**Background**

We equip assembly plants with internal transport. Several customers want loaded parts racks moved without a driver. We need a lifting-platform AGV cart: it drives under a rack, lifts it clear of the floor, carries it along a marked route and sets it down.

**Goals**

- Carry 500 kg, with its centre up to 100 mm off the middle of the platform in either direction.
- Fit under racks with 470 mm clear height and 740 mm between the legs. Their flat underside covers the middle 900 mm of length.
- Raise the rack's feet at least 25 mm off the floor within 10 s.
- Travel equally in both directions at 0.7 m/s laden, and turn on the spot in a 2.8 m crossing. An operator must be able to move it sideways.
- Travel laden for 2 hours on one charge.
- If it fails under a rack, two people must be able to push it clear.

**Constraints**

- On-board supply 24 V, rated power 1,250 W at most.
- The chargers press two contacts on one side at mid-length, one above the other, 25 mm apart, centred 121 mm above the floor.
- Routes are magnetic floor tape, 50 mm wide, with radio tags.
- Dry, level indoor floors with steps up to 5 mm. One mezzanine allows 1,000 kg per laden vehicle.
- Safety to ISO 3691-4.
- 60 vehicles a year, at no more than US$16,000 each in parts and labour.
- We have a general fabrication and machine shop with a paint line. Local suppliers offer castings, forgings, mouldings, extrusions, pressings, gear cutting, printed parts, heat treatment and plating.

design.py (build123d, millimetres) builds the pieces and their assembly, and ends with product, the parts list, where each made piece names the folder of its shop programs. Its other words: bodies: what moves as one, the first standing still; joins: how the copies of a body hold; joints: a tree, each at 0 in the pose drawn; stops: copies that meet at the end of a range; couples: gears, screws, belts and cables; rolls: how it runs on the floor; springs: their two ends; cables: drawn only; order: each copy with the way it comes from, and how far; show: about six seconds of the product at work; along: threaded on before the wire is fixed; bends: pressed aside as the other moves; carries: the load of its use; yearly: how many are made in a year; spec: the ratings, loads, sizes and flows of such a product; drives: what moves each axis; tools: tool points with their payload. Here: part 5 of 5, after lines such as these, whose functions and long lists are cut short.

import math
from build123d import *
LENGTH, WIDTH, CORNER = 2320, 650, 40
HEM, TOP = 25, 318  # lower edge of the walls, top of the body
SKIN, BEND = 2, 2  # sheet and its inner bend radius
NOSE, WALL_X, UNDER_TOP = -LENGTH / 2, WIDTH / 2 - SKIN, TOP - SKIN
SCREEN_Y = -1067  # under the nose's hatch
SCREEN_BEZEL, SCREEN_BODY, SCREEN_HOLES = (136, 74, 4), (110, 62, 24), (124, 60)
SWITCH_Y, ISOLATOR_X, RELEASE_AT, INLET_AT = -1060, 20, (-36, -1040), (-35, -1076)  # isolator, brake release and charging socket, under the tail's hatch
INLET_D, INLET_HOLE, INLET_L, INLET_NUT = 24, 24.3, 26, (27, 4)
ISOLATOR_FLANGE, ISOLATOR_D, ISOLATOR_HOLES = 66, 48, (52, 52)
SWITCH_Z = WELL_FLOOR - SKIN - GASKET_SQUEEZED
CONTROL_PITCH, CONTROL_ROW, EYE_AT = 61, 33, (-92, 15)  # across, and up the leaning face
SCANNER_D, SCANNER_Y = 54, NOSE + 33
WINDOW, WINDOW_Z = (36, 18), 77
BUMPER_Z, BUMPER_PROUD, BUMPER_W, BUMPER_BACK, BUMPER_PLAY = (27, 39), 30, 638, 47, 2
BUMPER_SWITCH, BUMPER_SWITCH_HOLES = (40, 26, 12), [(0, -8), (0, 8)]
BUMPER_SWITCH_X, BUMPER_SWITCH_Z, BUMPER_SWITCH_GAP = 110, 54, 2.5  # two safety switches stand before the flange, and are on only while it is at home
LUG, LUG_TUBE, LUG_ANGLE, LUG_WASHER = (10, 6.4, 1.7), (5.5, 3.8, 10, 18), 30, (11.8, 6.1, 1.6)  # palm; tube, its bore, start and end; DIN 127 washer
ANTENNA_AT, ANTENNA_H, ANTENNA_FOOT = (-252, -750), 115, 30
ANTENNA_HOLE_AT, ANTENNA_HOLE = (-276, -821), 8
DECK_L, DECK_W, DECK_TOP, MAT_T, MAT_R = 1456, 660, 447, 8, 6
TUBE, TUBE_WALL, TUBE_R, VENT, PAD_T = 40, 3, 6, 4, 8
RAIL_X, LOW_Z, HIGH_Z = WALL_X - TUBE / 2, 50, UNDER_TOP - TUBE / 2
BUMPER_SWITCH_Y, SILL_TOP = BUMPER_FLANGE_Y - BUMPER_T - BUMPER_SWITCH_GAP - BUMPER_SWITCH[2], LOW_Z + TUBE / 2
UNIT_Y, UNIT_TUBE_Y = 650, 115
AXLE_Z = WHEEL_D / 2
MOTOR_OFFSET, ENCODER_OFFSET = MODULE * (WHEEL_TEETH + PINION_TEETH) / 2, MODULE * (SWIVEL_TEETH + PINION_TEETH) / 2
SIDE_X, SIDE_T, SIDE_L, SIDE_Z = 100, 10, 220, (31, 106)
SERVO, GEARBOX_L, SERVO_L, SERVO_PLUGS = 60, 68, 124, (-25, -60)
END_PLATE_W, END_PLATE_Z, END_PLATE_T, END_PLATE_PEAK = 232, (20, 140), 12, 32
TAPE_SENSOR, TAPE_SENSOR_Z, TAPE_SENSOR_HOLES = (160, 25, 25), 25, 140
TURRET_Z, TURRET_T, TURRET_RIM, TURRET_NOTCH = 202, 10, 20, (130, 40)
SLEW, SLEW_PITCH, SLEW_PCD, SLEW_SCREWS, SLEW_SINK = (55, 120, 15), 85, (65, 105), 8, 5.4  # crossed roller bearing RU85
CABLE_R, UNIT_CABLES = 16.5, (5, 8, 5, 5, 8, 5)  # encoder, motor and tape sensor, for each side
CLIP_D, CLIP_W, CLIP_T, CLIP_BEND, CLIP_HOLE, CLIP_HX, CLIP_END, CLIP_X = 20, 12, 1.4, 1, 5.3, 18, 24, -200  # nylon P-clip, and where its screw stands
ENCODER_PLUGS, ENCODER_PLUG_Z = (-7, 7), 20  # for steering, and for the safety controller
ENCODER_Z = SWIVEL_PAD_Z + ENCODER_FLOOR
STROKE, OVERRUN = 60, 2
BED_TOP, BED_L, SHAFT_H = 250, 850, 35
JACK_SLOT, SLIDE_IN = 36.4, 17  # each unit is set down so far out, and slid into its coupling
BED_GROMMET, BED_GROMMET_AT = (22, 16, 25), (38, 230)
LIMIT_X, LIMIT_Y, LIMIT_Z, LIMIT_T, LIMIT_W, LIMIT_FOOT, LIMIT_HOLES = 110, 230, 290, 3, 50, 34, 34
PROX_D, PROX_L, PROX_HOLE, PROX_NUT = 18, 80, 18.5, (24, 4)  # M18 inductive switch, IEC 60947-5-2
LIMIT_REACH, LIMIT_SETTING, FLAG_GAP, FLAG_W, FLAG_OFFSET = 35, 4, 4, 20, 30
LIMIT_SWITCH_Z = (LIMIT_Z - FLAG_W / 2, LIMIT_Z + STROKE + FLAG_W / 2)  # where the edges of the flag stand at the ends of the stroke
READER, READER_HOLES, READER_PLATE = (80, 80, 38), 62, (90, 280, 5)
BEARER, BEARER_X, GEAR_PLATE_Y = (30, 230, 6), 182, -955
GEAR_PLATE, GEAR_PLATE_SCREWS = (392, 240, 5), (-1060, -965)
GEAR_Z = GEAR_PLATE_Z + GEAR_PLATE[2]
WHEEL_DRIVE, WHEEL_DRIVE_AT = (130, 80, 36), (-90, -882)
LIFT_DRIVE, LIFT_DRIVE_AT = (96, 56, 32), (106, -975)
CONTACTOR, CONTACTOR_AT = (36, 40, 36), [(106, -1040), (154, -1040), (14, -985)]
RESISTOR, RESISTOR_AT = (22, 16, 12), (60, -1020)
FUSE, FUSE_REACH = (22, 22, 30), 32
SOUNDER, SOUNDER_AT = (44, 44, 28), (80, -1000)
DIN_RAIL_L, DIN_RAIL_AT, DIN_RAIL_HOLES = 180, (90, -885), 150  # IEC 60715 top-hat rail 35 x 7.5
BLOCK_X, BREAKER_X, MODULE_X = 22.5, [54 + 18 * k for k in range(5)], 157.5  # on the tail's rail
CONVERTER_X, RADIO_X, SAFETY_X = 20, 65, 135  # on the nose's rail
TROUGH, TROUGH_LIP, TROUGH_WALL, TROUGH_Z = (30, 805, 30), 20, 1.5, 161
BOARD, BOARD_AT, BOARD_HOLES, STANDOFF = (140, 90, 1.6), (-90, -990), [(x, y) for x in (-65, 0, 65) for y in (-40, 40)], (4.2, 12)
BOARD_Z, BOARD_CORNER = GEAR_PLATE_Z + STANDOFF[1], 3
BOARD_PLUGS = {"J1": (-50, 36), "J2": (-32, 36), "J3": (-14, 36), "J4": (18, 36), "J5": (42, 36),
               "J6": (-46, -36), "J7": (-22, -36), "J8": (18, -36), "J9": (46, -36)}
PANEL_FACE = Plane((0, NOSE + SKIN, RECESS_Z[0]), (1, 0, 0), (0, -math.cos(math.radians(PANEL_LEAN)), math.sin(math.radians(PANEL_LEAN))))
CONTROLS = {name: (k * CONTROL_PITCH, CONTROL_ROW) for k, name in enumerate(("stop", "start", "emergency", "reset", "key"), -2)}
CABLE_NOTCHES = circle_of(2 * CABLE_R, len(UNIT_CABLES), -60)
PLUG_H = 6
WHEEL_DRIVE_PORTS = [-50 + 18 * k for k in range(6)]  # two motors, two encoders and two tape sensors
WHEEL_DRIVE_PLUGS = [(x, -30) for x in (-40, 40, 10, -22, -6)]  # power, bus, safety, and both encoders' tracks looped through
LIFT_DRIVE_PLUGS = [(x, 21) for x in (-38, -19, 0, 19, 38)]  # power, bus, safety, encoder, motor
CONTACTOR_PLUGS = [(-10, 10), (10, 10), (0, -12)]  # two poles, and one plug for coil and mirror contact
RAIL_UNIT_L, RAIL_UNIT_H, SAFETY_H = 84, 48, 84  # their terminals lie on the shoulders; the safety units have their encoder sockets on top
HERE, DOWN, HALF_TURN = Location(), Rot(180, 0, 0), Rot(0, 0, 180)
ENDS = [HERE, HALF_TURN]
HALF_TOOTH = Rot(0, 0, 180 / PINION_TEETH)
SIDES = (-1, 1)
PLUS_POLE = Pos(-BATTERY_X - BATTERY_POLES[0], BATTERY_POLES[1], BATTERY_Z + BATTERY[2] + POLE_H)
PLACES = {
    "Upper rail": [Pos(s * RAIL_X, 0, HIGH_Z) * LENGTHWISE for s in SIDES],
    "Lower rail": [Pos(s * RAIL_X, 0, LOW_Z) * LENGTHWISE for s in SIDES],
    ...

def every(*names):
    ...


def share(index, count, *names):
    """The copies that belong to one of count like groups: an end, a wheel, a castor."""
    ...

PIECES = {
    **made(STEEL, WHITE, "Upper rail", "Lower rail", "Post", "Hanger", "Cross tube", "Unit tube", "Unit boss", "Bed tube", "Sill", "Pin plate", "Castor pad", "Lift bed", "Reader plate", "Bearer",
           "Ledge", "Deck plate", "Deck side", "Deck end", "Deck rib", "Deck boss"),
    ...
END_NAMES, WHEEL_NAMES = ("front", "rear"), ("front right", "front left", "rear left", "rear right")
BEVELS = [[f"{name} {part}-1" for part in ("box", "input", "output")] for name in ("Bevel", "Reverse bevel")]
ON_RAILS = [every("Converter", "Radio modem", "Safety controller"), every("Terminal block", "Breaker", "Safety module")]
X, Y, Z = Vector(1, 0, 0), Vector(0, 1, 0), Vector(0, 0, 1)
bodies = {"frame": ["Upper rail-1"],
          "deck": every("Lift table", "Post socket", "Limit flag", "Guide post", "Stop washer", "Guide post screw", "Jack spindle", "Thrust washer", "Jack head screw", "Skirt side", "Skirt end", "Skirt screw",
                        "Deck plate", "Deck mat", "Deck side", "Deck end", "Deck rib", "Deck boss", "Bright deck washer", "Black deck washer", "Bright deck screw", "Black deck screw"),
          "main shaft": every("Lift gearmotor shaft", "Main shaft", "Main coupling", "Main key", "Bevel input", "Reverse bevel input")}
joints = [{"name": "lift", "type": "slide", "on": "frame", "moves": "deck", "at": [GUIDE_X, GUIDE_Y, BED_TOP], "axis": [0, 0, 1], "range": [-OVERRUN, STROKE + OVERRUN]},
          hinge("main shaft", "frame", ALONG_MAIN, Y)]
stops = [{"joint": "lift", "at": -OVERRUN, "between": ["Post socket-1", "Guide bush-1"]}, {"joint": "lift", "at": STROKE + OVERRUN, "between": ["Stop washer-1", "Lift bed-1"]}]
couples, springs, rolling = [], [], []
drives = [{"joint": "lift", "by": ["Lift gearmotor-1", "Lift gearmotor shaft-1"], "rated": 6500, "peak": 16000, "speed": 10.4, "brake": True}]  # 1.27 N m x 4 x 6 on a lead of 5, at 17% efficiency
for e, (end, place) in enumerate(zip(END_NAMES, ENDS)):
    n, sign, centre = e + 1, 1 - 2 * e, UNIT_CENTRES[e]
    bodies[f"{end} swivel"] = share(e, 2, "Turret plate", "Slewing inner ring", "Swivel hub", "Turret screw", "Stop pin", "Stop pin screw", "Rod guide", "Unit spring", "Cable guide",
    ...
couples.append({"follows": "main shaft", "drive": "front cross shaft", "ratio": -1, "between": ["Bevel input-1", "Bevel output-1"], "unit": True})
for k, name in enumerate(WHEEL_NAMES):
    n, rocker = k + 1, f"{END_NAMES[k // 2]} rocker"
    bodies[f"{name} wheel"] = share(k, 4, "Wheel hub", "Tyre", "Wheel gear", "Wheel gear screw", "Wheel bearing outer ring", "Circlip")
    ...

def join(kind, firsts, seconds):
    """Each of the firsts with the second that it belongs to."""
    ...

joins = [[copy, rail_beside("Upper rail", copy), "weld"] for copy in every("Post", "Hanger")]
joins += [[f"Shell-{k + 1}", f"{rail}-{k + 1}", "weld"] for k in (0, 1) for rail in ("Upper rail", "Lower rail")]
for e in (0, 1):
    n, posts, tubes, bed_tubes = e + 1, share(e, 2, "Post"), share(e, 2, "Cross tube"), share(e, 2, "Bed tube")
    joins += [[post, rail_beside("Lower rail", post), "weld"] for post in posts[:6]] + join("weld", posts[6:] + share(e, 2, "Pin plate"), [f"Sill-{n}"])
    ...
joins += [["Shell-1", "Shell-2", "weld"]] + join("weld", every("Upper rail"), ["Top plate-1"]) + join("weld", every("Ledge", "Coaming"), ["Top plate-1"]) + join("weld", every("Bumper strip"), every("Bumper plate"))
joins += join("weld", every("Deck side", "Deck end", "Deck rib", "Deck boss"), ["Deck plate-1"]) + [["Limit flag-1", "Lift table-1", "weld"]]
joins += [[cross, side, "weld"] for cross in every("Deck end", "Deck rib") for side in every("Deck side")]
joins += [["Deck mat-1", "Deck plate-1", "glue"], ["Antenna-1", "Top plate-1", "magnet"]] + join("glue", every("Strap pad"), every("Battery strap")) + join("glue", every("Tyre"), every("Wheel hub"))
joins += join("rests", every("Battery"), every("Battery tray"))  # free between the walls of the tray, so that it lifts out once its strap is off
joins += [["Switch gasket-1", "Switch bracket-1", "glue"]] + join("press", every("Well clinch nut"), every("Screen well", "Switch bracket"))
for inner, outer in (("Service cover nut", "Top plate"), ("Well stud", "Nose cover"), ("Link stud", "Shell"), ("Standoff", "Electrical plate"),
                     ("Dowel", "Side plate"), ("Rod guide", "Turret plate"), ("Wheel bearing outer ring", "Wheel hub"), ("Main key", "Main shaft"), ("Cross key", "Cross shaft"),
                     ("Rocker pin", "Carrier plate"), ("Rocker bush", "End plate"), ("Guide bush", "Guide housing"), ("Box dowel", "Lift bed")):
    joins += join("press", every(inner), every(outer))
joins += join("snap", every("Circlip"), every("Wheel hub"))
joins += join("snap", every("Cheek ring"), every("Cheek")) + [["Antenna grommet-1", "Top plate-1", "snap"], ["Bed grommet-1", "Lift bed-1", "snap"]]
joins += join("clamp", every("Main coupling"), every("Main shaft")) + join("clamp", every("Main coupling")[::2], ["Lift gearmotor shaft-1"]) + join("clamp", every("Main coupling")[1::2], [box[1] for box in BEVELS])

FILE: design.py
joins += join("clamp", every("Cross coupling"), every("Cross shaft")) + join("clamp", every("Cross coupling")[::2], [box[2] for box in BEVELS]) + join("clamp", every("Cross coupling")[1::2], every("Jack worm"))
joins += join("clamp", ON_RAILS[0], ["DIN rail-1"]) + join("clamp", ON_RAILS[1], ["DIN rail-2"])


# ---------------------------------------------------------------- order of assembly
def put(names, *moves):
    """The moves lead from the pieces' place outward."""
    names = [names] if isinstance(names, str) else names
    if len(moves) > 1:
        return {"put": names, "path": [list(move) for move in moves]}
    return {"put": names, "from": list(moves[0].normalized()), "travel": moves[0].length} if moves else {"put": names}


def group(name, *steps):
    return {"group": name, "steps": list(steps)}


UP, BELOW = Z * 500, Z * -340
order = [put("Lower rail-1"), put(every("Cross tube")[::2], X * 100), put("Lower rail-2", X * 100), put(share(0, 2, "Post")[:6] + share(1, 2, "Post")[:6], UP), put(every("Bed tube"), UP),
         put(every("Battery tray", "Reader plate"), UP), put("Lift bed-1", UP), put(every("Upper rail"), UP), put(every("Unit tube"), UP), put(every("Unit boss"), BELOW),
         put(every("Hanger") + share(0, 2, "Post")[6:] + share(1, 2, "Post")[6:], BELOW), put(every("Sill") + every("Cross tube")[1::2], BELOW), put(every("Castor pad"), BELOW), put(every("Bearer"), UP)]
OUTWARD = [(X, -Y), (-X, Y)]  # each end's right hand and its way out
for e, (right, out) in enumerate(OUTWARD):
    of = lambda *names: share(e, 2, *names)
    order += [put(of("Pin plate")[:2], out * 30), put(of("Pin plate")[2:], out * -30),
              group(f"shell {e + 1}", put(of("Shell")), put(of("Link stud"), out * 50), put(of("Slot floor"), out * -200), put(of("Slot wall"), out * -200), put(of("Slot roof"), out * -200),
                    put(of("Panel"), out * -200), put(of("Cheek"), out * -200)), put(f"@shell {e + 1}", out * 150, right * -150)]
order += [group("top", put("Top plate-1"), put(every("Service cover nut"), Z * -50), put(every("Ledge"), Z * -50), put("Coaming-1", Z * 100), put("Coaming-2", Z * 100)), put("@top", UP)]
order += [put("Antenna grommet-1", Z * 50), put("Bed grommet-1", Z * 50)]
for e, (right, out) in enumerate(OUTWARD):
    of, n = lambda *names: share(e, 2, *names), e + 1
    face = (ENDS[e] * Pos(PANEL_FACE.z_dir)).position
    from_behind = (face * -36, out * -50, UP)
    order += [group(f"holder {k + 1}", put(f"Switch holder-{k + 1}"), put(f"Bumper switch-{k + 1}", Z * -40), put(share(k, 4, "Bumper switch screw"), out * 30)) for k in (2 * e, 2 * e + 1)]
    order += [put(of("Infrared link"), out * -14, BELOW), put(of("Link nut"), out * -14, BELOW),
              put(of("Scanner"), out * -100, UP), put(of("Scanner screw"), UP),
              put(of("Cheek ring")[0], right * 20, out * 80), put(of("Cheek ring")[1], right * -20, out * 80),
              put(of("Emergency stop body", "Emergency stop head", "Key switch body", "Key switch knob", "Push button body", "Push button cap", "Stop button body", "Stop button cap", "Remote eye"), face * 100),
              put(of("Emergency stop nut", "Key switch nut", "Push button nut", "Stop button nut", "Remote eye nut"), *from_behind), put(of("Emergency stop contacts", "Key switch contacts"), face * -8, out * -70, UP),
              put(f"@holder {2 * n - 1}", out * -54, UP), put(f"@holder {2 * n}", out * -54, UP), put(of("Switch holder screw"), UP),
              group(f"bumper {n}", put(of("Bumper plate")), put(of("Bumper strip"), Z * -30), put(of("Buffer"), out * -40), put(of("Buffer nut"), out * 24, Z * 60)), put(f"@bumper {n}", BELOW),
              put(of("Spring seat"), BELOW), put(of("Bumper spring"), BELOW), put(of("Bumper pin"), out * -116, BELOW),
              *[put(nut, out * 24, right * 80 * side, out * -40, BELOW) for nut, side in zip(of("Bumper nut"), SIDES)]]
    order += [put(trough, right * side, Z * -86, out * 160, BELOW) for trough, side in zip(of("Cable trough"), (4, -4))]
order += [group("contacts", put("Contact block-1"), put(every("Contact bar"), X * 50), put(every("Contact bar screw"), X * -50),
                *[put(every(name), X * -50) for name in ("Contact sleeve", "Charging lug", "Lug washer", "Lug screw")]), put("@contacts", X * -45, BELOW), put("Blank plate-1", X * 45, BELOW),
          put(every("Blank plate screw"), X * -50), put(every("Contact block screw"), X * 50), put("Tag reader-1", BELOW), put(every("Tag reader screw"), BELOW)]
order += [put(share(k, 4, "Castor plate", "Castor fork", "Castor wheel"), BELOW) for k in range(4)] + [put(every("Castor screw"), BELOW)]
for k, outward in enumerate((X * 100, X * -100, X * -100, X * 100)):
    of, n = lambda *names: share(k, 4, *names), k + 1
    inner, outer = of("Wheel bearing inner ring"), of("Wheel bearing outer ring")
    order += [group(f"wheel {n}", put(of("Wheel hub")), put(of("Tyre"), outward), put(of("Wheel gear"), -outward), put(of("Wheel gear screw"), outward),
                    put([inner[0], outer[0]], outward), put([inner[1], outer[1]], outward), put(of("Circlip"), outward)),
              group(f"side {n}", put(of("Side plate")), put(of("Stub axle"), -outward), put(of("Stub axle screw"), -outward), put(of("Wheel gearmotor", "Wheel gearmotor shaft"), -outward),
                    put(of("Gearmotor screw"), outward), put(of("Wheel pinion"), outward), put(of("Pinion washer"), outward), put(of("Pinion screw"), outward),
                    put(of("Gear guard"), outward), put(of("Gear guard screw"), outward), put(f"@wheel {n}", outward), put(of("Axle washer"), outward), put(of("Axle screw"), outward))]
for e, (right, out) in enumerate(OUTWARD):
    of, n = lambda *names: share(e, 2, *names), e + 1
    plates, dowels = [], of("Dowel")
    for k, way in enumerate((out * 80, out * -80)):
        order += [group(f"end {2 * e + k + 1}", put(of("End plate")[k]), put(of("Rocker bush")[k], -way))]
        pair = dowels[2 * k:2 * k + 2] + dowels[6 - 2 * k:8 - 2 * k]
        plates += [put(pair, way), *[put(share(2 * e + k, 4, name), way) for name in ("End plate screw", "Tape sensor", "Tape sensor screw")]]
    order += [group(f"carrier {n}", put(of("Carrier plate")), put(of("Rocker pin")[0], out * 50), put(of("Rocker pin")[1], out * -50), put(f"@end {2 * n - 1}", out * 80), put(f"@end {2 * n}", out * -80),
                    put(f"@side {2 * n - 1}", right * 250), put(f"@side {2 * n}", right * -250), *plates, put(of("Unit spring"), Z * 100)),
              group(f"turret {n}", put(of("Turret plate")), put(of("Rod guide"), Z * -80), put(of("Stop pin"), Z * 50), put(of("Stop pin screw"), Z * -50), put(of("Swivel hub"), Z * 100),
                    put(of("Cable guide"), Z * 100), put(of("Cable guide set screw"), (ENDS[e] * Rot(0, 0, 180 / SLEW_SCREWS) * Pos(60, 0, 0)).position), put(of("Wheel lift washer"), Z * 100)),
              group(f"pad {n}", put(of("Swivel pad")), put(of("Slewing outer ring", "Slewing inner ring"), Z * -50), put(of("Slewing ring screw", "Stop screw"), Z * -50),
                    put(of("Swivel encoder", "Swivel encoder shaft"), Z * 80), put(of("Encoder screw"), Z * -50), put(of("Encoder pinion"), Z * -50),
                    put(of("Encoder pinion set screw"), (ENDS[e] * HALF_TOOTH * Pos(40, 0, 0)).position)),
              put(f"@pad {n}", BELOW), put(of("Pad shim")[::2], right * -50, BELOW), put(of("Pad shim")[1::2], right * 50, BELOW), put(of("Pad screw"), BELOW),
              put(of("Cable clip"), BELOW), put(of("Cable clip screw"), BELOW),
              put(f"@turret {n}", BELOW), put(of("Turret screw"), BELOW), put(f"@carrier {n}", BELOW), put(of("Guide rod", "Wheel lift screw"), UP)]
# The lift's units go on the bed one by one, from the motor outward, and each is screwed down before the next shaft is pushed on
gearbox_screws = lambda k: share(k, 3, "Gearbox screw")
order += [put(every("Lift gearmotor", "Lift gearmotor shaft"), UP), put(gearbox_screws(1), UP)]
for e, (right, out) in enumerate(OUTWARD):
    of, n = lambda *names: share(e, 2, *names), e + 1
    order += [group(f"main shaft {n}", put(of("Main shaft")), put(of("Main key"), Z * 30), put(of("Main coupling")[0], out * -60), put(of("Main coupling")[1], out * 60)),
              put(f"@main shaft {n}", out * SLIDE_IN, UP), put(BEVELS[e], out * SLIDE_IN, UP), put(of("Box dowel") + gearbox_screws(2 * e), UP)]
    for k, side in enumerate((-right, right), 2 * e):
        jack = lambda *names: share(k, 4, *names)
        order += [group(f"cross shaft {k + 1}", put(jack("Cross shaft")), put(jack("Cross key"), Z * 30), put(jack("Cross coupling")[0], side * -60), put(jack("Cross coupling")[1], side * 60)),
                  put(f"@cross shaft {k + 1}", side * SLIDE_IN, UP), put(jack("Jack shim"), UP), put(jack("Jack housing", "Jack worm", "Jack spindle"), side * SLIDE_IN, UP), put(jack("Jack foot screw"), UP)]
order += [put(every("Guide shim"), UP)]
for k in range(4):
    order += [group(f"guide {k + 1}", put(f"Guide housing-{k + 1}"), put(f"Guide bush-{k + 1}", Z * 50)), put(f"@guide {k + 1}", UP)]
order += [put(every("Guide housing screw"), UP), group("limits", put("Limit bracket-1"), put(every("Limit switch"), X * -100), put(every("Limit switch nut")[:2], X * -100),
                                                       put(every("Limit switch nut")[2:], X * 100)), put("@limits", UP), put(every("Limit bracket screw"), UP),
          put(every("Battery", "Strap spacer"), UP)]
for n in (1, 2):
    order += [group(f"strap {n}", put(f"Battery strap-{n}"), put(f"Strap pad-{n}", Z * -20)), put(f"@strap {n}", UP)]
order += [put(every("Strap screw"), UP), put("Main fuse-1", UP), put("Fuse screw-1", UP)]
for e, (right, out) in enumerate(OUTWARD):
    of, n = lambda *names: share(e, 2, *names), e + 1
    boxes, box_screws = ((["Sounder-1"], "Nose unit screw"), (every("Lift drive", "Contactor", "Precharge resistor"), "Tail unit screw"))[e]
    inset = [put(of("Well clinch nut"), Z * -30), put(("Touch screen-1", "Isolator-1")[e], Z * 100), put(of("Well screw"), Z * 100)]
    if e:
        order += [group("switches", put("Switch bracket-1"), *inset, put("Charging socket-1", Z * 60), put("Charging socket nut-1", Z * -60),
                        put("Release switch-1", Z * 60), put("Release switch nut-1", Z * -60), put("Switch gasket-1", Z * 60))]
    order += [group(f"electrics {n}", put(of("Electrical plate")), put(of("Standoff"), Z * -30), put(of("Controller board"), Z * 50), put(of("Board screw"), Z * 50),
                    put(of("Wheel drive", "DIN rail") + boxes, Z * 100), put(of("DIN rail screw") + every(box_screws), Z * 100), *[put(copy, right * 220) for copy in ON_RAILS[e]],
                    *([put("@switches", Z * 150), put(every("Switch bracket screw"), Z * 150)] if e else [])),
              put(f"@electrics {n}", UP), put(of("Electrical plate screw"), UP),
              group(f"well {n}", *([put("Isolator well-1")] if e else [put("Screen well-1"), *inset]), put(of("Hatch"), Z * 100),
                    put(of("Hatch pivot")[0], right * -60), put(of("Hatch pivot")[1], right * 60), put(of("Hatch nut")[0], right * 10, out * -60), put(of("Hatch nut")[1], right * -10, out * -60)),
              group(f"cover {n}", put(of("Nose cover")), put(of("Well stud"), Z * 30), put(f"@well {n}", Z * -100), put(of("Well nut"), Z * -100)),
              put(f"@cover {n}", UP), put(of("Nose cover screw"), UP)]
order += [put(every("Service cover"), UP), put(every("Service cover screw"), UP), put(every("Thrust washer"), UP),
          group("table", put("Lift table-1"), put(every("Limit flag", "Post socket"), Z * -150), put(every("Guide post"), Z * -150), put(every("Guide post screw")[:4], Z * 60),
                put(every("Skirt side"), Z * -250), put(every("Skirt end"), Z * -250), put(every("Skirt screw"), Z * -250)),
          put("@table", UP), put(every("Jack head screw"), UP), put(every("Stop washer"), BELOW), put(every("Guide post screw")[4:], BELOW),
          group("deck", put("Deck plate-1"), put(every("Deck side", "Deck boss"), Z * -60), put(every("Deck end", "Deck rib"), Z * -60), put("Deck mat-1", Z * 40)),
          put("@deck", UP), put(every("Bright deck washer", "Black deck washer"), UP), put(every("Bright deck screw", "Black deck screw"), UP), put("Antenna-1", UP)]


# ---------------------------------------------------------------- cables
def lead(d, colour, *corners, place=HERE):
    """A cable through its corners (x, y, z) or (x, y, z, body), with bends of a little over three diameters."""
    points = [(place * Pos(*corner[:3])).position for corner in corners]
    held = [corner[3] if len(corner) > 3 else "frame" for corner in corners]
    ways = [(b - a).normalized() for a, b in zip(points, points[1:])]
    through = [(held[0], points[0], ways[0])]
    for body, point, before, after in zip(held[1:], points[1:], ways, ways[1:]):
        reach = 3.2 * d * math.tan(math.radians(before.get_angle(after)) / 2)
        through += [(body, point - before * reach, before), (body, point + after * reach, after)]
    through.append((held[-1], points[-1], ways[-1]))
    kept = [stop for k, stop in enumerate(through) if k in (0, len(through) - 1) or (stop[1] - through[k - 1][1]).dot(stop[2]) > 1 and (through[-1][1] - stop[1]).length > 1]
    return {"d": d, "finish": f"{colour} rubber", "through": [[body, [round(v, 2) for v in point], [round(v, 3) for v in way]] for body, point, way in kept]}


def plug(at, size, offset):
    return (at[0] + offset[0], at[1] + offset[1], GEAR_Z + size[2] + PLUG_H)


def socket(name, pin=0):
    return (BOARD_AT[0] + BOARD_PLUGS[name][0] + 2.5 * pin, BOARD_AT[1] + BOARD_PLUGS[name][1], BOARD_Z + BOARD[2])


def terminal(x, side):
    return (x, DIN_RAIL_AT[1] + side * (RAIL_UNIT_L / 2 - 9), GEAR_Z + RAIL_UNIT_H)


def tail(*points):
    return [(-x, -y, z) for x, y, z in points]


def up(start, z):
    return [start, (start[0], start[1], z)]


def down(z, end):
    return up(end, z)[::-1]


def lane(x, z, end=1):
    """Where a cable leaves a trough; the lower layer runs further."""
    return (x, end * (RISER_Y + 14 * (z == LOWER_LAYER)), z)


def riser(x, z, high, end=1):
    return up(lane(x, z, end), high)


def on_panel(x, y, depth):
    return tuple(PANEL_FACE.from_local_coords((x, y, depth)))


def on_isolator(angle, z):
    return (ISOLATOR_X + ISOLATOR_D / 2 * math.cos(math.radians(angle)), SWITCH_Y + ISOLATOR_D / 2 * math.sin(math.radians(angle)), z)


def from_lug(k, length):
    return tuple((PLACES["Charging lug"][k] * Pos(LUG_TUBE[3] + length, 0, LUG_TUBE[0] / 2)).position)


# Supply: two 12 V 65 Ah batteries in series give 24 V. Frame and covers carry no current.
#   Battery rail, 24 V, 100 A, 16 mm2: plus -> fuse on the pole -> isolator -> contactor 1 -> contactor 2 -> breakers 1 to 3; minus -> terminal block.
#   An overload trips the isolator, under the tail's hatch; the fuse only guards the lead up to it. Contactor 2 closes first, and the drives' capacitors charge
#   through the resistor across contactor 1 (2.4 A) before that closes.
#   Travel rails, 24 V, 32 A, 6 mm2: breakers 1 and 2 -> front and rear wheel drive -> terminal block. Each drive feeds two 200 W servos (11 A, 33 A peak),
#   and reads their encoders and two tape sensors.
#   Lift rail, 24 V, 32 A, 6 mm2: breaker 3 -> lift drive -> terminal block. It feeds the 400 W servo (21 A, 60 A peak); the encoder has a cable of its own.
#   Charging rail, 20 A, 6 mm2: upper bar -> contactor 3 -> breaker 4 -> isolator; lower bar -> minus pole. Contactor 3 closes only at the charger, so the bars are dead on the way.
#   The charging socket under the tail's hatch joins between contactor 3 and breaker 4, with its minus on the terminal block: a hand charger reaches a flat battery with the keys off,
#   and feeds the brake release too. The plug bridges two pilots, and the safety module then holds the wheels' torque off.
#   Control rail, 24 V, 5 A: isolator -> breaker 5 (10 A) -> terminal block -> converter in the nose. Both keys lie in series in its remote on/off, so either one shuts
#   the vehicle down. It feeds J1 of both controller boards (0.6 A each), with the CAN bus, and by a lead of its own the safety controller (2.6 A with scanners, coils and brakes).
#   Board: J2 wheel drive, J3 swivel encoder, J4 radio (nose) or lift drive (tail), J5 touch screen (nose) or tag reader (tail), J6 bus to the safety controller (nose),
#   J7 infrared link, J8 start and stop buttons and remote eye, J9 sounder (nose) or lift switches and contactor 3 (tail). No safety signal passes a board.
#   Stop circuit: the safety controller in the nose and its module in the tail share a safety link. Each reads its end's emergency stop, reset button, scanner (which it feeds)
#   and two bumper switches. These are on only while the bumper is at home, so a bumper that is pressed, bent or torn off stops the vehicle, as a loose switch or a cut lead does.
#   Each also reads its unit's two wheel encoders, looped through the drive, and both channels of its swivel encoder; the four speeds and two angles must agree.
#   From them the controller chooses the scanners' fields, on four lines each. With a short field it allows 0.1 m/s, which the bumper stops within its soft 20 mm.
#   With both units turned more than 15 degrees the same way a flank leads: it then gives torque only while a reset button is held, and for 0.1 m/s.
#   Each drive has a safety cable with two channels of safe torque off and the supply of its brakes, so every stop closes all five by their springs.
#   Emergency stops and bumpers also drop contactors 1 and 2, whose mirror contacts must have closed before a reset counts.
#   Brake release, for pushing by hand: breaker 5 -> the third contacts of both emergency stops in series -> release button -> safety cables -> the four wheel brakes.
#   They are open only while the button is held and neither stop is pressed; its other contact holds the torque off.
# Cables lie in the troughs, and are tied to tubes and plates elsewhere; ties and most lugs are not drawn
RISER_Y, PLATE_EDGE, PLATE_SIDE = 802, GEAR_PLATE_Y - GEAR_PLATE[1] / 2 - 9, GEAR_PLATE[0] / 2 + 8
LOWER_LAYER, UPPER_LAYER, OVER_LIP = TROUGH_Z + 5, TROUGH_Z + 12, TROUGH_Z + TROUGH_LIP + 9
LOOP_X, LOOP_Y, LOOP_Z, UNDER_TURRET = -262, 65, 298, TURRET_Z - 20
BUNDLE = [(2.5, 6.5), (4, 0), (2.5, -6.5), (-2.5, -6.5), (-4, 0), (-2.5, 6.5)]  # where each of a unit's cables lies in the bundle: to the right, and up
guard = lambda k, side=-1: terminal(MODULE_X - 18 + 6 * k, side)  # on the safety controller in the nose, on its module in the tail
home_plug = (BUMPER_SWITCH_X - BUMPER_SWITCH[0] / 2 - PLUG_H, BUMPER_SWITCH_Y + BUMPER_SWITCH[2] / 2, BUMPER_SWITCH_Z)
cables = []

for e, (end, place) in enumerate(zip(END_NAMES, ENDS)):
    rocker, turret = f"{end} rocker", f"{end} swivel"
    plug_y, plug_z, sensor_y = SERVO / 2 + 7 - MOTOR_OFFSET, AXLE_Z + 10, SIDE_L / 2 + END_PLATE_T + TAPE_SENSOR[1] / 2
    # Under the turret each cable makes a bow, which takes the springs' travel and the rocking
    bows = [[(-SERVO_PLUGS[1], plug_y, plug_z, rocker), (-SERVO_PLUGS[1], plug_y, 122, rocker), (100, -45, 122, rocker), (100, -45, UNDER_TURRET, turret)],
            [(-SERVO_PLUGS[0], plug_y, plug_z, rocker), (-SERVO_PLUGS[0], plug_y, 114, rocker), (88, 5, 114, rocker), (88, 5, UNDER_TURRET, turret)],
            [(0, sensor_y, TAPE_SENSOR_Z + TAPE_SENSOR[2] + 12, rocker), (0, sensor_y, 158, rocker), (50, 60, 170, rocker)]]
    bows += [[(-x, -y, z, body) for x, y, z, body in bow] for bow in bows]
    # Between cable guide and clip they hang free in a loop 550 long, so a quarter turn twists them 165 degrees a metre; they are rated for 180
    for k, (d, colour, bow, (u, v), (right, rise)) in enumerate(zip(UNIT_CABLES, ("green", "orange", "grey") * 2, bows, CABLE_NOTCHES, BUNDLE)):
        high, clip_x, clip_z = LOOP_Z + rise, CLIP_X - CLIP_HX - right, UNDER_TOP - TUBE - CLIP_T - CLIP_D / 2 + rise
        port = (WHEEL_DRIVE_AT[0] + WHEEL_DRIVE_PORTS[k], UNIT_Y + WHEEL_DRIVE_AT[1] + WHEEL_DRIVE[1] / 2 + PLUG_H, GEAR_Z + WHEEL_DRIVE[2] / 2)
        cables.append(lead(d, colour, *bow, (u, v, UNDER_TURRET, turret), (u, v, high, turret), (u, LOOP_Y + right, high), (LOOP_X - right, LOOP_Y + right, high), (LOOP_X - right, -10, high),
                           (clip_x, -70, clip_z), (clip_x, port[1] + 30, clip_z), (port[0], port[1] + 30, port[2]), port, place=place * Pos(0, -UNIT_Y, 0)))
    steering, safe_angle = [(ENCODER_OFFSET + 27, y - UNIT_Y, ENCODER_Z + ENCODER_PLUG_Z) for y in ENCODER_PLUGS]
    key_end = terminal(CONVERTER_X - 14, -1)
    cables += [
        lead(4, "grey", steering, *up((150, *steering[1:]), 240), (150, -815, 240), (-15, -815, 240), (-15, -930, 240), *down(240, socket("J3")), place=place),
        lead(4, "violet", *up(plug(WHEEL_DRIVE_AT, WHEEL_DRIVE, WHEEL_DRIVE_PLUGS[1]), 246), *down(246, socket("J2")), place=place),
        lead(4, "grey", (0, NOSE + SKIN + 24, WINDOW_Z + 6), (0, -1075, WINDOW_Z + 6), (-150, PLATE_EDGE, WINDOW_Z + 6), (-150, PLATE_EDGE, 236), *down(236, socket("J7")), place=place),
        *(lead(3, "black", on_panel(x, y, -depth), on_panel(x, y, -depth - 17), (socket("J8", 2 * k - 2.5)[0], PLATE_EDGE - 4, 220 + 3 * k),
               *down(220 + 3 * k, socket("J8", 2 * k - 2.5)), place=place) for k, (x, y, depth) in enumerate([(*CONTROLS["stop"], 32), (*EYE_AT, 18), (*CONTROLS["start"], 32)])),
        lead(3, "black", on_panel(*CONTROLS["key"], -42), on_panel(*CONTROLS["key"], -60), (CONTROLS["key"][0], PLATE_EDGE - 4, 214), (-12, PLATE_EDGE - 4, 214), (-12, -965, 214), (-12, -940, 246),
             *down(246, key_end), place=place),
        # stop circuit
        lead(6, "yellow", *up(plug(WHEEL_DRIVE_AT, WHEEL_DRIVE, WHEEL_DRIVE_PLUGS[2]), 310), *down(310, guard(0, 1)), place=place),
        lead(4, "yellow", on_panel(0, CONTROL_ROW + 17, -34), on_panel(0, CONTROL_ROW + 46, -34), (186, PLATE_EDGE, 232), (186, -990, 232), (guard(2)[0], -950, 250), *down(250, guard(2)), place=place),
        lead(3, "yellow", on_panel(*CONTROLS["reset"], -32), on_panel(*CONTROLS["reset"], -49), (CONTROLS["reset"][0], PLATE_EDGE - 4, 224), (192, PLATE_EDGE - 4, 224), (192, -980, 224),
             (guard(3)[0], -945, 246), *down(246, guard(3)), place=place),
        lead(5, "yellow", (0, SCANNER_Y + 40, 142), (0, -1068, 142), (PLATE_SIDE, -1000, 142), (PLATE_SIDE, -1000, 253), *down(253, guard(4)), place=place),
        *(lead(4, "yellow", (s * home_plug[0], *home_plug[1:]), *up((s * 60, *home_plug[1:]), 88), *up((s * 60, y, 88), 160), *up((PLATE_SIDE, y, 160), 250),
               *down(250, guard(k)), place=place) for s, k, y in zip(SIDES, (5, 6), (-988, -980))),
        # speeds and angle for the stop circuit
        *(lead(4, "green", *up(plug(WHEEL_DRIVE_AT, WHEEL_DRIVE, offset), 300), (-40, 6 * k - 935, 300), *down(300, (MODULE_X, DIN_RAIL_AT[1] + 8 * k - 12, GEAR_Z + SAFETY_H)), place=place)
          for k, offset in enumerate(WHEEL_DRIVE_PLUGS[3:])),
        lead(4, "yellow", safe_angle, *up((guard(6)[0], *safe_angle[1:]), 250), *down(250, guard(6, 1)), place=place),
    ]
pole_x, pole_y, pole_z = -PLUS_POLE.position.X, PLUS_POLE.position.Y, PLUS_POLE.position.Z
first, second, third = [[plug(place, CONTACTOR, (-y, x)) for x, y in CONTACTOR_PLUGS] for place in CONTACTOR_AT]
lift_plugs = [plug(LIFT_DRIVE_AT, LIFT_DRIVE, offset) for offset in LIFT_DRIVE_PLUGS]
drive_plus, drive_minus = [plug(WHEEL_DRIVE_AT, WHEEL_DRIVE, (WHEEL_DRIVE_PLUGS[0][0] + 3 * s, WHEEL_DRIVE_PLUGS[0][1])) for s in SIDES]
lift_plus, lift_minus = [(lift_plugs[0][0] + 3 * s, *lift_plugs[0][1:]) for s in (1, -1)]
breaker_in, breaker_out = [[terminal(x, side) for x in BREAKER_X] for side in SIDES]
block = lambda x, side=1: terminal(BLOCK_X + x, side)
inlet = lambda x, y=0: (INLET_AT[0] + x, INLET_AT[1] + y, SWITCH_Z - INLET_L)
third_contact = lambda x: [on_panel(x, CONTROL_ROW, depth) for depth in (-42, -60)]  # of an emergency stop
isolator_z, on_bed, behind_trough = SWITCH_Z - 8, BED_TOP + 5, from_lug(0, 0)[0]
cables += [
    # battery, charging and power
    lead(8, "black", *up((-pole_x, -pole_y, pole_z), 325), *down(325, (pole_x, -pole_y, pole_z))),
    lead(8, "red", (-pole_x - FUSE[0] / 2, pole_y - FUSE_REACH, pole_z + 16), (-235, pole_y - FUSE_REACH, pole_z + 16), (-268, 155, on_bed), (-268, 440, on_bed), (-270, 540, UPPER_LAYER),
         *riser(-270, UPPER_LAYER, isolator_z), *tail((215, -900, isolator_z), (215, -1089, isolator_z), (82, -1089, isolator_z), on_isolator(-25, isolator_z))),
    lead(8, "black", *up((pole_x, pole_y, pole_z), 290), (235, pole_y + 10, 290), (268, 200, on_bed), (268, 440, on_bed), (267, 540, UPPER_LAYER), *riser(267, UPPER_LAYER, 286), *tail(*down(286, block(4.5)))),
    lead(6, "black", from_lug(0, 0), from_lug(0, 120), (behind_trough, 120, 204), (278, 120, 236), (278, 120, 280), *down(280, (pole_x + 4, pole_y - 6, pole_z))),
    lead(6, "red", from_lug(1, 0), from_lug(1, 50), (behind_trough, 62, 200), (258.5, 110, 200), (258.5, 190, LOWER_LAYER), *riser(258.5, LOWER_LAYER, 304), *tail((-140, -900, 304), *down(256, third[0]))),
    lead(8, "red", on_isolator(45, isolator_z), (52, -1028, isolator_z), *down(isolator_z, first[1]), place=HALF_TURN),
    lead(8, "red", *up(first[0], isolator_z), *down(isolator_z, second[1]), place=HALF_TURN),
    *(lead(3, "red", *up((RESISTOR_AT[0] + x, RESISTOR_AT[1], GEAR_Z + RESISTOR[2]), 240), *down(240, (pole[0] - 5, *pole[1:])), place=HALF_TURN) for x, pole in zip((-6, 6), first)),
    *(lead(6, "red", *up(second[0], 266 + 7 * k), (146, -960, 266 + 7 * k), *down(266 + 7 * k, breaker_in[2 - k]), place=HALF_TURN) for k in range(3)),
    lead(6, "red", on_isolator(104, isolator_z), (30, -965, isolator_z), (30, -925, 306), (BREAKER_X[3], DIN_RAIL_AT[1], 306), *down(290, breaker_out[3]), place=HALF_TURN),
    lead(6, "red", *up(third[1], 252), (40, -960, 252), (100, -950, 290), *down(290, breaker_in[3]), place=HALF_TURN),
    lead(6, "red", *up(inlet(5), 198), *up((-30, -1020, 198), 250), *down(250, third[1]), place=HALF_TURN),
    lead(6, "black", *up(inlet(-5), 198), *up((-54, -1036, 198), 256), (-54, -990, 256), *down(256, block(2, -1)), place=HALF_TURN),
    lead(3, "yellow", *up(inlet(0, -6), 205), *up((186, inlet(0, -6)[1], 205), 262), (186, -985, 262), *down(262, guard(2.5)), place=HALF_TURN),
    *(lead(6, colour, *tail(*up(start, high)), *riser(x, LOWER_LAYER, high)[::-1], *riser(x, LOWER_LAYER, high, -1), *down(high, end))
      for colour, start, x, high, end in (("red", breaker_out[0], -278, 276, drive_plus), ("black", block(-4), -271.5, 283, drive_minus))),
    lead(6, "red", *up(breaker_out[1], 294), *down(294, drive_plus), place=HALF_TURN),
    lead(6, "black", *up(block(-11), 268), *down(268, drive_minus), place=HALF_TURN),
    lead(6, "red", *up(breaker_out[2], 290), *down(290, lift_plus), place=HALF_TURN),
    lead(6, "black", *up(block(19, -1), 258), *down(258, lift_minus), place=HALF_TURN),
    # lift
    *(lead(d, colour, (x, SERVO / 4 + 12, 112), (x, y - 66, 112), (-110, y, OVER_LIP), (-232, y, OVER_LIP), (along, y + 50, OVER_LIP), (along, 430, z), *riser(along, z, high), (-185, 935, high), *tail(*down(high, end)))
      for d, colour, x, y, along, z, high, end in ((10, "orange", -11, 306, -260.5, LOWER_LAYER + 2, 298, lift_plugs[4]), (5, "green", 11, 296, -278, UPPER_LAYER, 288, lift_plugs[3]))),
    lead(4, "violet", *up(lift_plugs[1], 246), *down(246, socket("J4")), place=HALF_TURN),
    *(lead(4, "grey", (LIMIT_X + LIMIT_REACH - PROX_L, LIMIT_Y, z), *down(z, (BED_GROMMET_AT[0] - 3 * s, LIMIT_Y, 196)), (100, 300 + 3 * s, 196), (240, 300 + 3 * s, 196), (x, 345, 196), (x, 430, UPPER_LAYER),
           *riser(x, UPPER_LAYER, 244), *tail(*down(244, socket("J9", s - 1))))
      for s, z, x in zip(SIDES, LIMIT_SWITCH_Z, (279, 274.5))),
    lead(4, "violet", (READER[0] / 2, 0, LOW_Z), (246, 0, LOW_Z), (246, 0, 197), (246, 200, 197), (258, 225, 197), (258, 280, UPPER_LAYER), *riser(258, UPPER_LAYER, 240), (170, 940, 240),
         *tail(*down(240, socket("J5")))),
    # control rail, with the keys' loop and the bus
    lead(3, "red", on_isolator(75, 248), (42, -965, 248), (60, -945, 296), *down(296, breaker_in[4]), place=HALF_TURN),
    lead(3, "red", *up(breaker_out[4], 250), (110, -835, 250), (50, -835, 250), *down(250, block(19)), place=HALF_TURN),
    lead(6, "black", *tail(*up(block(12), 296)), *riser(265, LOWER_LAYER, 296)[::-1], *riser(265, LOWER_LAYER, 288, -1), *down(288, terminal(CONVERTER_X, 1))),
    lead(4, "black", *up(terminal(CONVERTER_X, -1), 254), (0, -940, 254), (-100, -940, 254), *down(254, socket("J1", -1))),
    lead(4, "black", *up(terminal(CONVERTER_X + 12, -1), 250), *down(250, terminal(SAFETY_X - 36, -1))),
    lead(6, "violet", *tail(*up(socket("J1", 1), 284)), *riser(278, LOWER_LAYER, 284)[::-1], *riser(278, LOWER_LAYER, 297, -1), (-100, -RISER_Y - 14, 297), *down(297, socket("J1", 1))),
    lead(3, "black", *up(socket("J9", 2), 242), (10, -1015, 242), *down(242, third[2]), place=HALF_TURN),
    # safety link, the tail's share of the stop circuit, and the brake release
    lead(6, "yellow", *tail(*up(guard(1.5, 1), 311)), *riser(271.5, LOWER_LAYER, 306)[::-1], *riser(271.5, LOWER_LAYER, 280, -1), *down(280, guard(5, 1))),
    lead(4, "yellow", *up(lift_plugs[2], 250), *down(250, guard(0)), place=HALF_TURN),
    *(lead(4, "yellow", *up(coil[2], high), *down(high, guard(1 + 0.3 * s)), place=HALF_TURN) for s, high, coil in zip(SIDES, (249, 256), (first, second))),
    lead(3, "yellow", *third_contact(10), (60, PLATE_EDGE - 12, 205), (212, PLATE_EDGE - 12, 205), (212, -850, 205), *up((262, -788, 205), 180), *up((262, 788, 180), 250), *tail(*down(250, block(10, -1)))),
    lead(3, "yellow", *third_contact(-10), (-18, PLATE_EDGE - 4, 210), *up((-18, -945, 210), 250), *down(250, block(-12, -1)), place=HALF_TURN),
    lead(4, "yellow", *up((*RELEASE_AT, SWITCH_Z - 32), 205), (-13, -1015, 205), (-13, -930, 205), (-13, -930, 254), *down(254, block(-6, -1)), place=HALF_TURN),
    lead(4, "yellow", *up(block(-18), 256), (10, -825, 256), (guard(3)[0], -825, 256), *down(256, guard(3, 1)), place=HALF_TURN),
    # nose
    lead(3, "black", *up(socket("J9", 1), 212), (SOUNDER_AT[0] - 45, SOUNDER_AT[1], 203), (SOUNDER_AT[0] - SOUNDER[0] / 2, SOUNDER_AT[1], 203)),
    lead(4, "violet", *up(socket("J4"), 264), *down(264, terminal(RADIO_X, -1))),
    lead(4, "violet", *up(socket("J6"), 230), (-20, -965, 230), (100, -950, 256), *down(256, terminal(SAFETY_X - 20, -1))),
    # the screen's lead has a bow, so that the cover can be raised and the plug drawn
    lead(4, "violet", *up(socket("J5"), 259), (150, -954, 259), (150, -1000, 259), (0, -1000, 259), (0, SCREEN_Y + SCREEN_BODY[1] / 2, 259)),
    lead(3, "black", (ANTENNA_AT[0] - 12, ANTENNA_AT[1] - 8, TOP + 5.5), (-284, -768, TOP + 11), (-332, -790, TOP + 50), (-304, -812, TOP + 46), (*ANTENNA_HOLE_AT, TOP + 16), (*ANTENNA_HOLE_AT, 304),
         (RADIO_X, -828, 304), *down(304, terminal(RADIO_X, 1))),
]

product = {
    "name": "Two-way lifting-platform AGV",
    "yearly": 60,
    "pieces": PIECES,
    "bodies": bodies,
    "joins": joins,
    "joints": joints,
    "stops": stops,
    "couples": couples,
    "springs": springs,
    "bends": [[buffer, f"Sill-{e + 1}"] for e in (0, 1) for buffer in share(e, 2, "Buffer")],
    "rolls": {"along": [0, -1, 0], "wheels": rolling},
    "drives": drives,
    "tools": [{"on": "Deck mat-1", "at": [0, 0, DECK_TOP], "payload_kg": 500}],
    "carries": [{"on": ["Deck mat-1"], "newtons": 4900}],
    "cables": cables,
    "order": order,
    "show": [{"move": {"roll": 600}, "seconds": 1.3}, {"move": {"lift": STROKE}, "seconds": 1.3}, {"move": {"front swivel": 45, "rear swivel": -45}, "seconds": 0.6},
             {"move": {"front swivel": 0, "rear swivel": 0}, "seconds": 0.6}, {"move": {"roll": 0}, "seconds": 1.3}, {"move": {"lift": 0}, "seconds": 1}],
    "spec": {"size": [DECK_W, LENGTH + 2 * BUMPER_PROUD, DECK_TOP], "grams": 380000,
             "volts": 24, "watts": 1250},
}
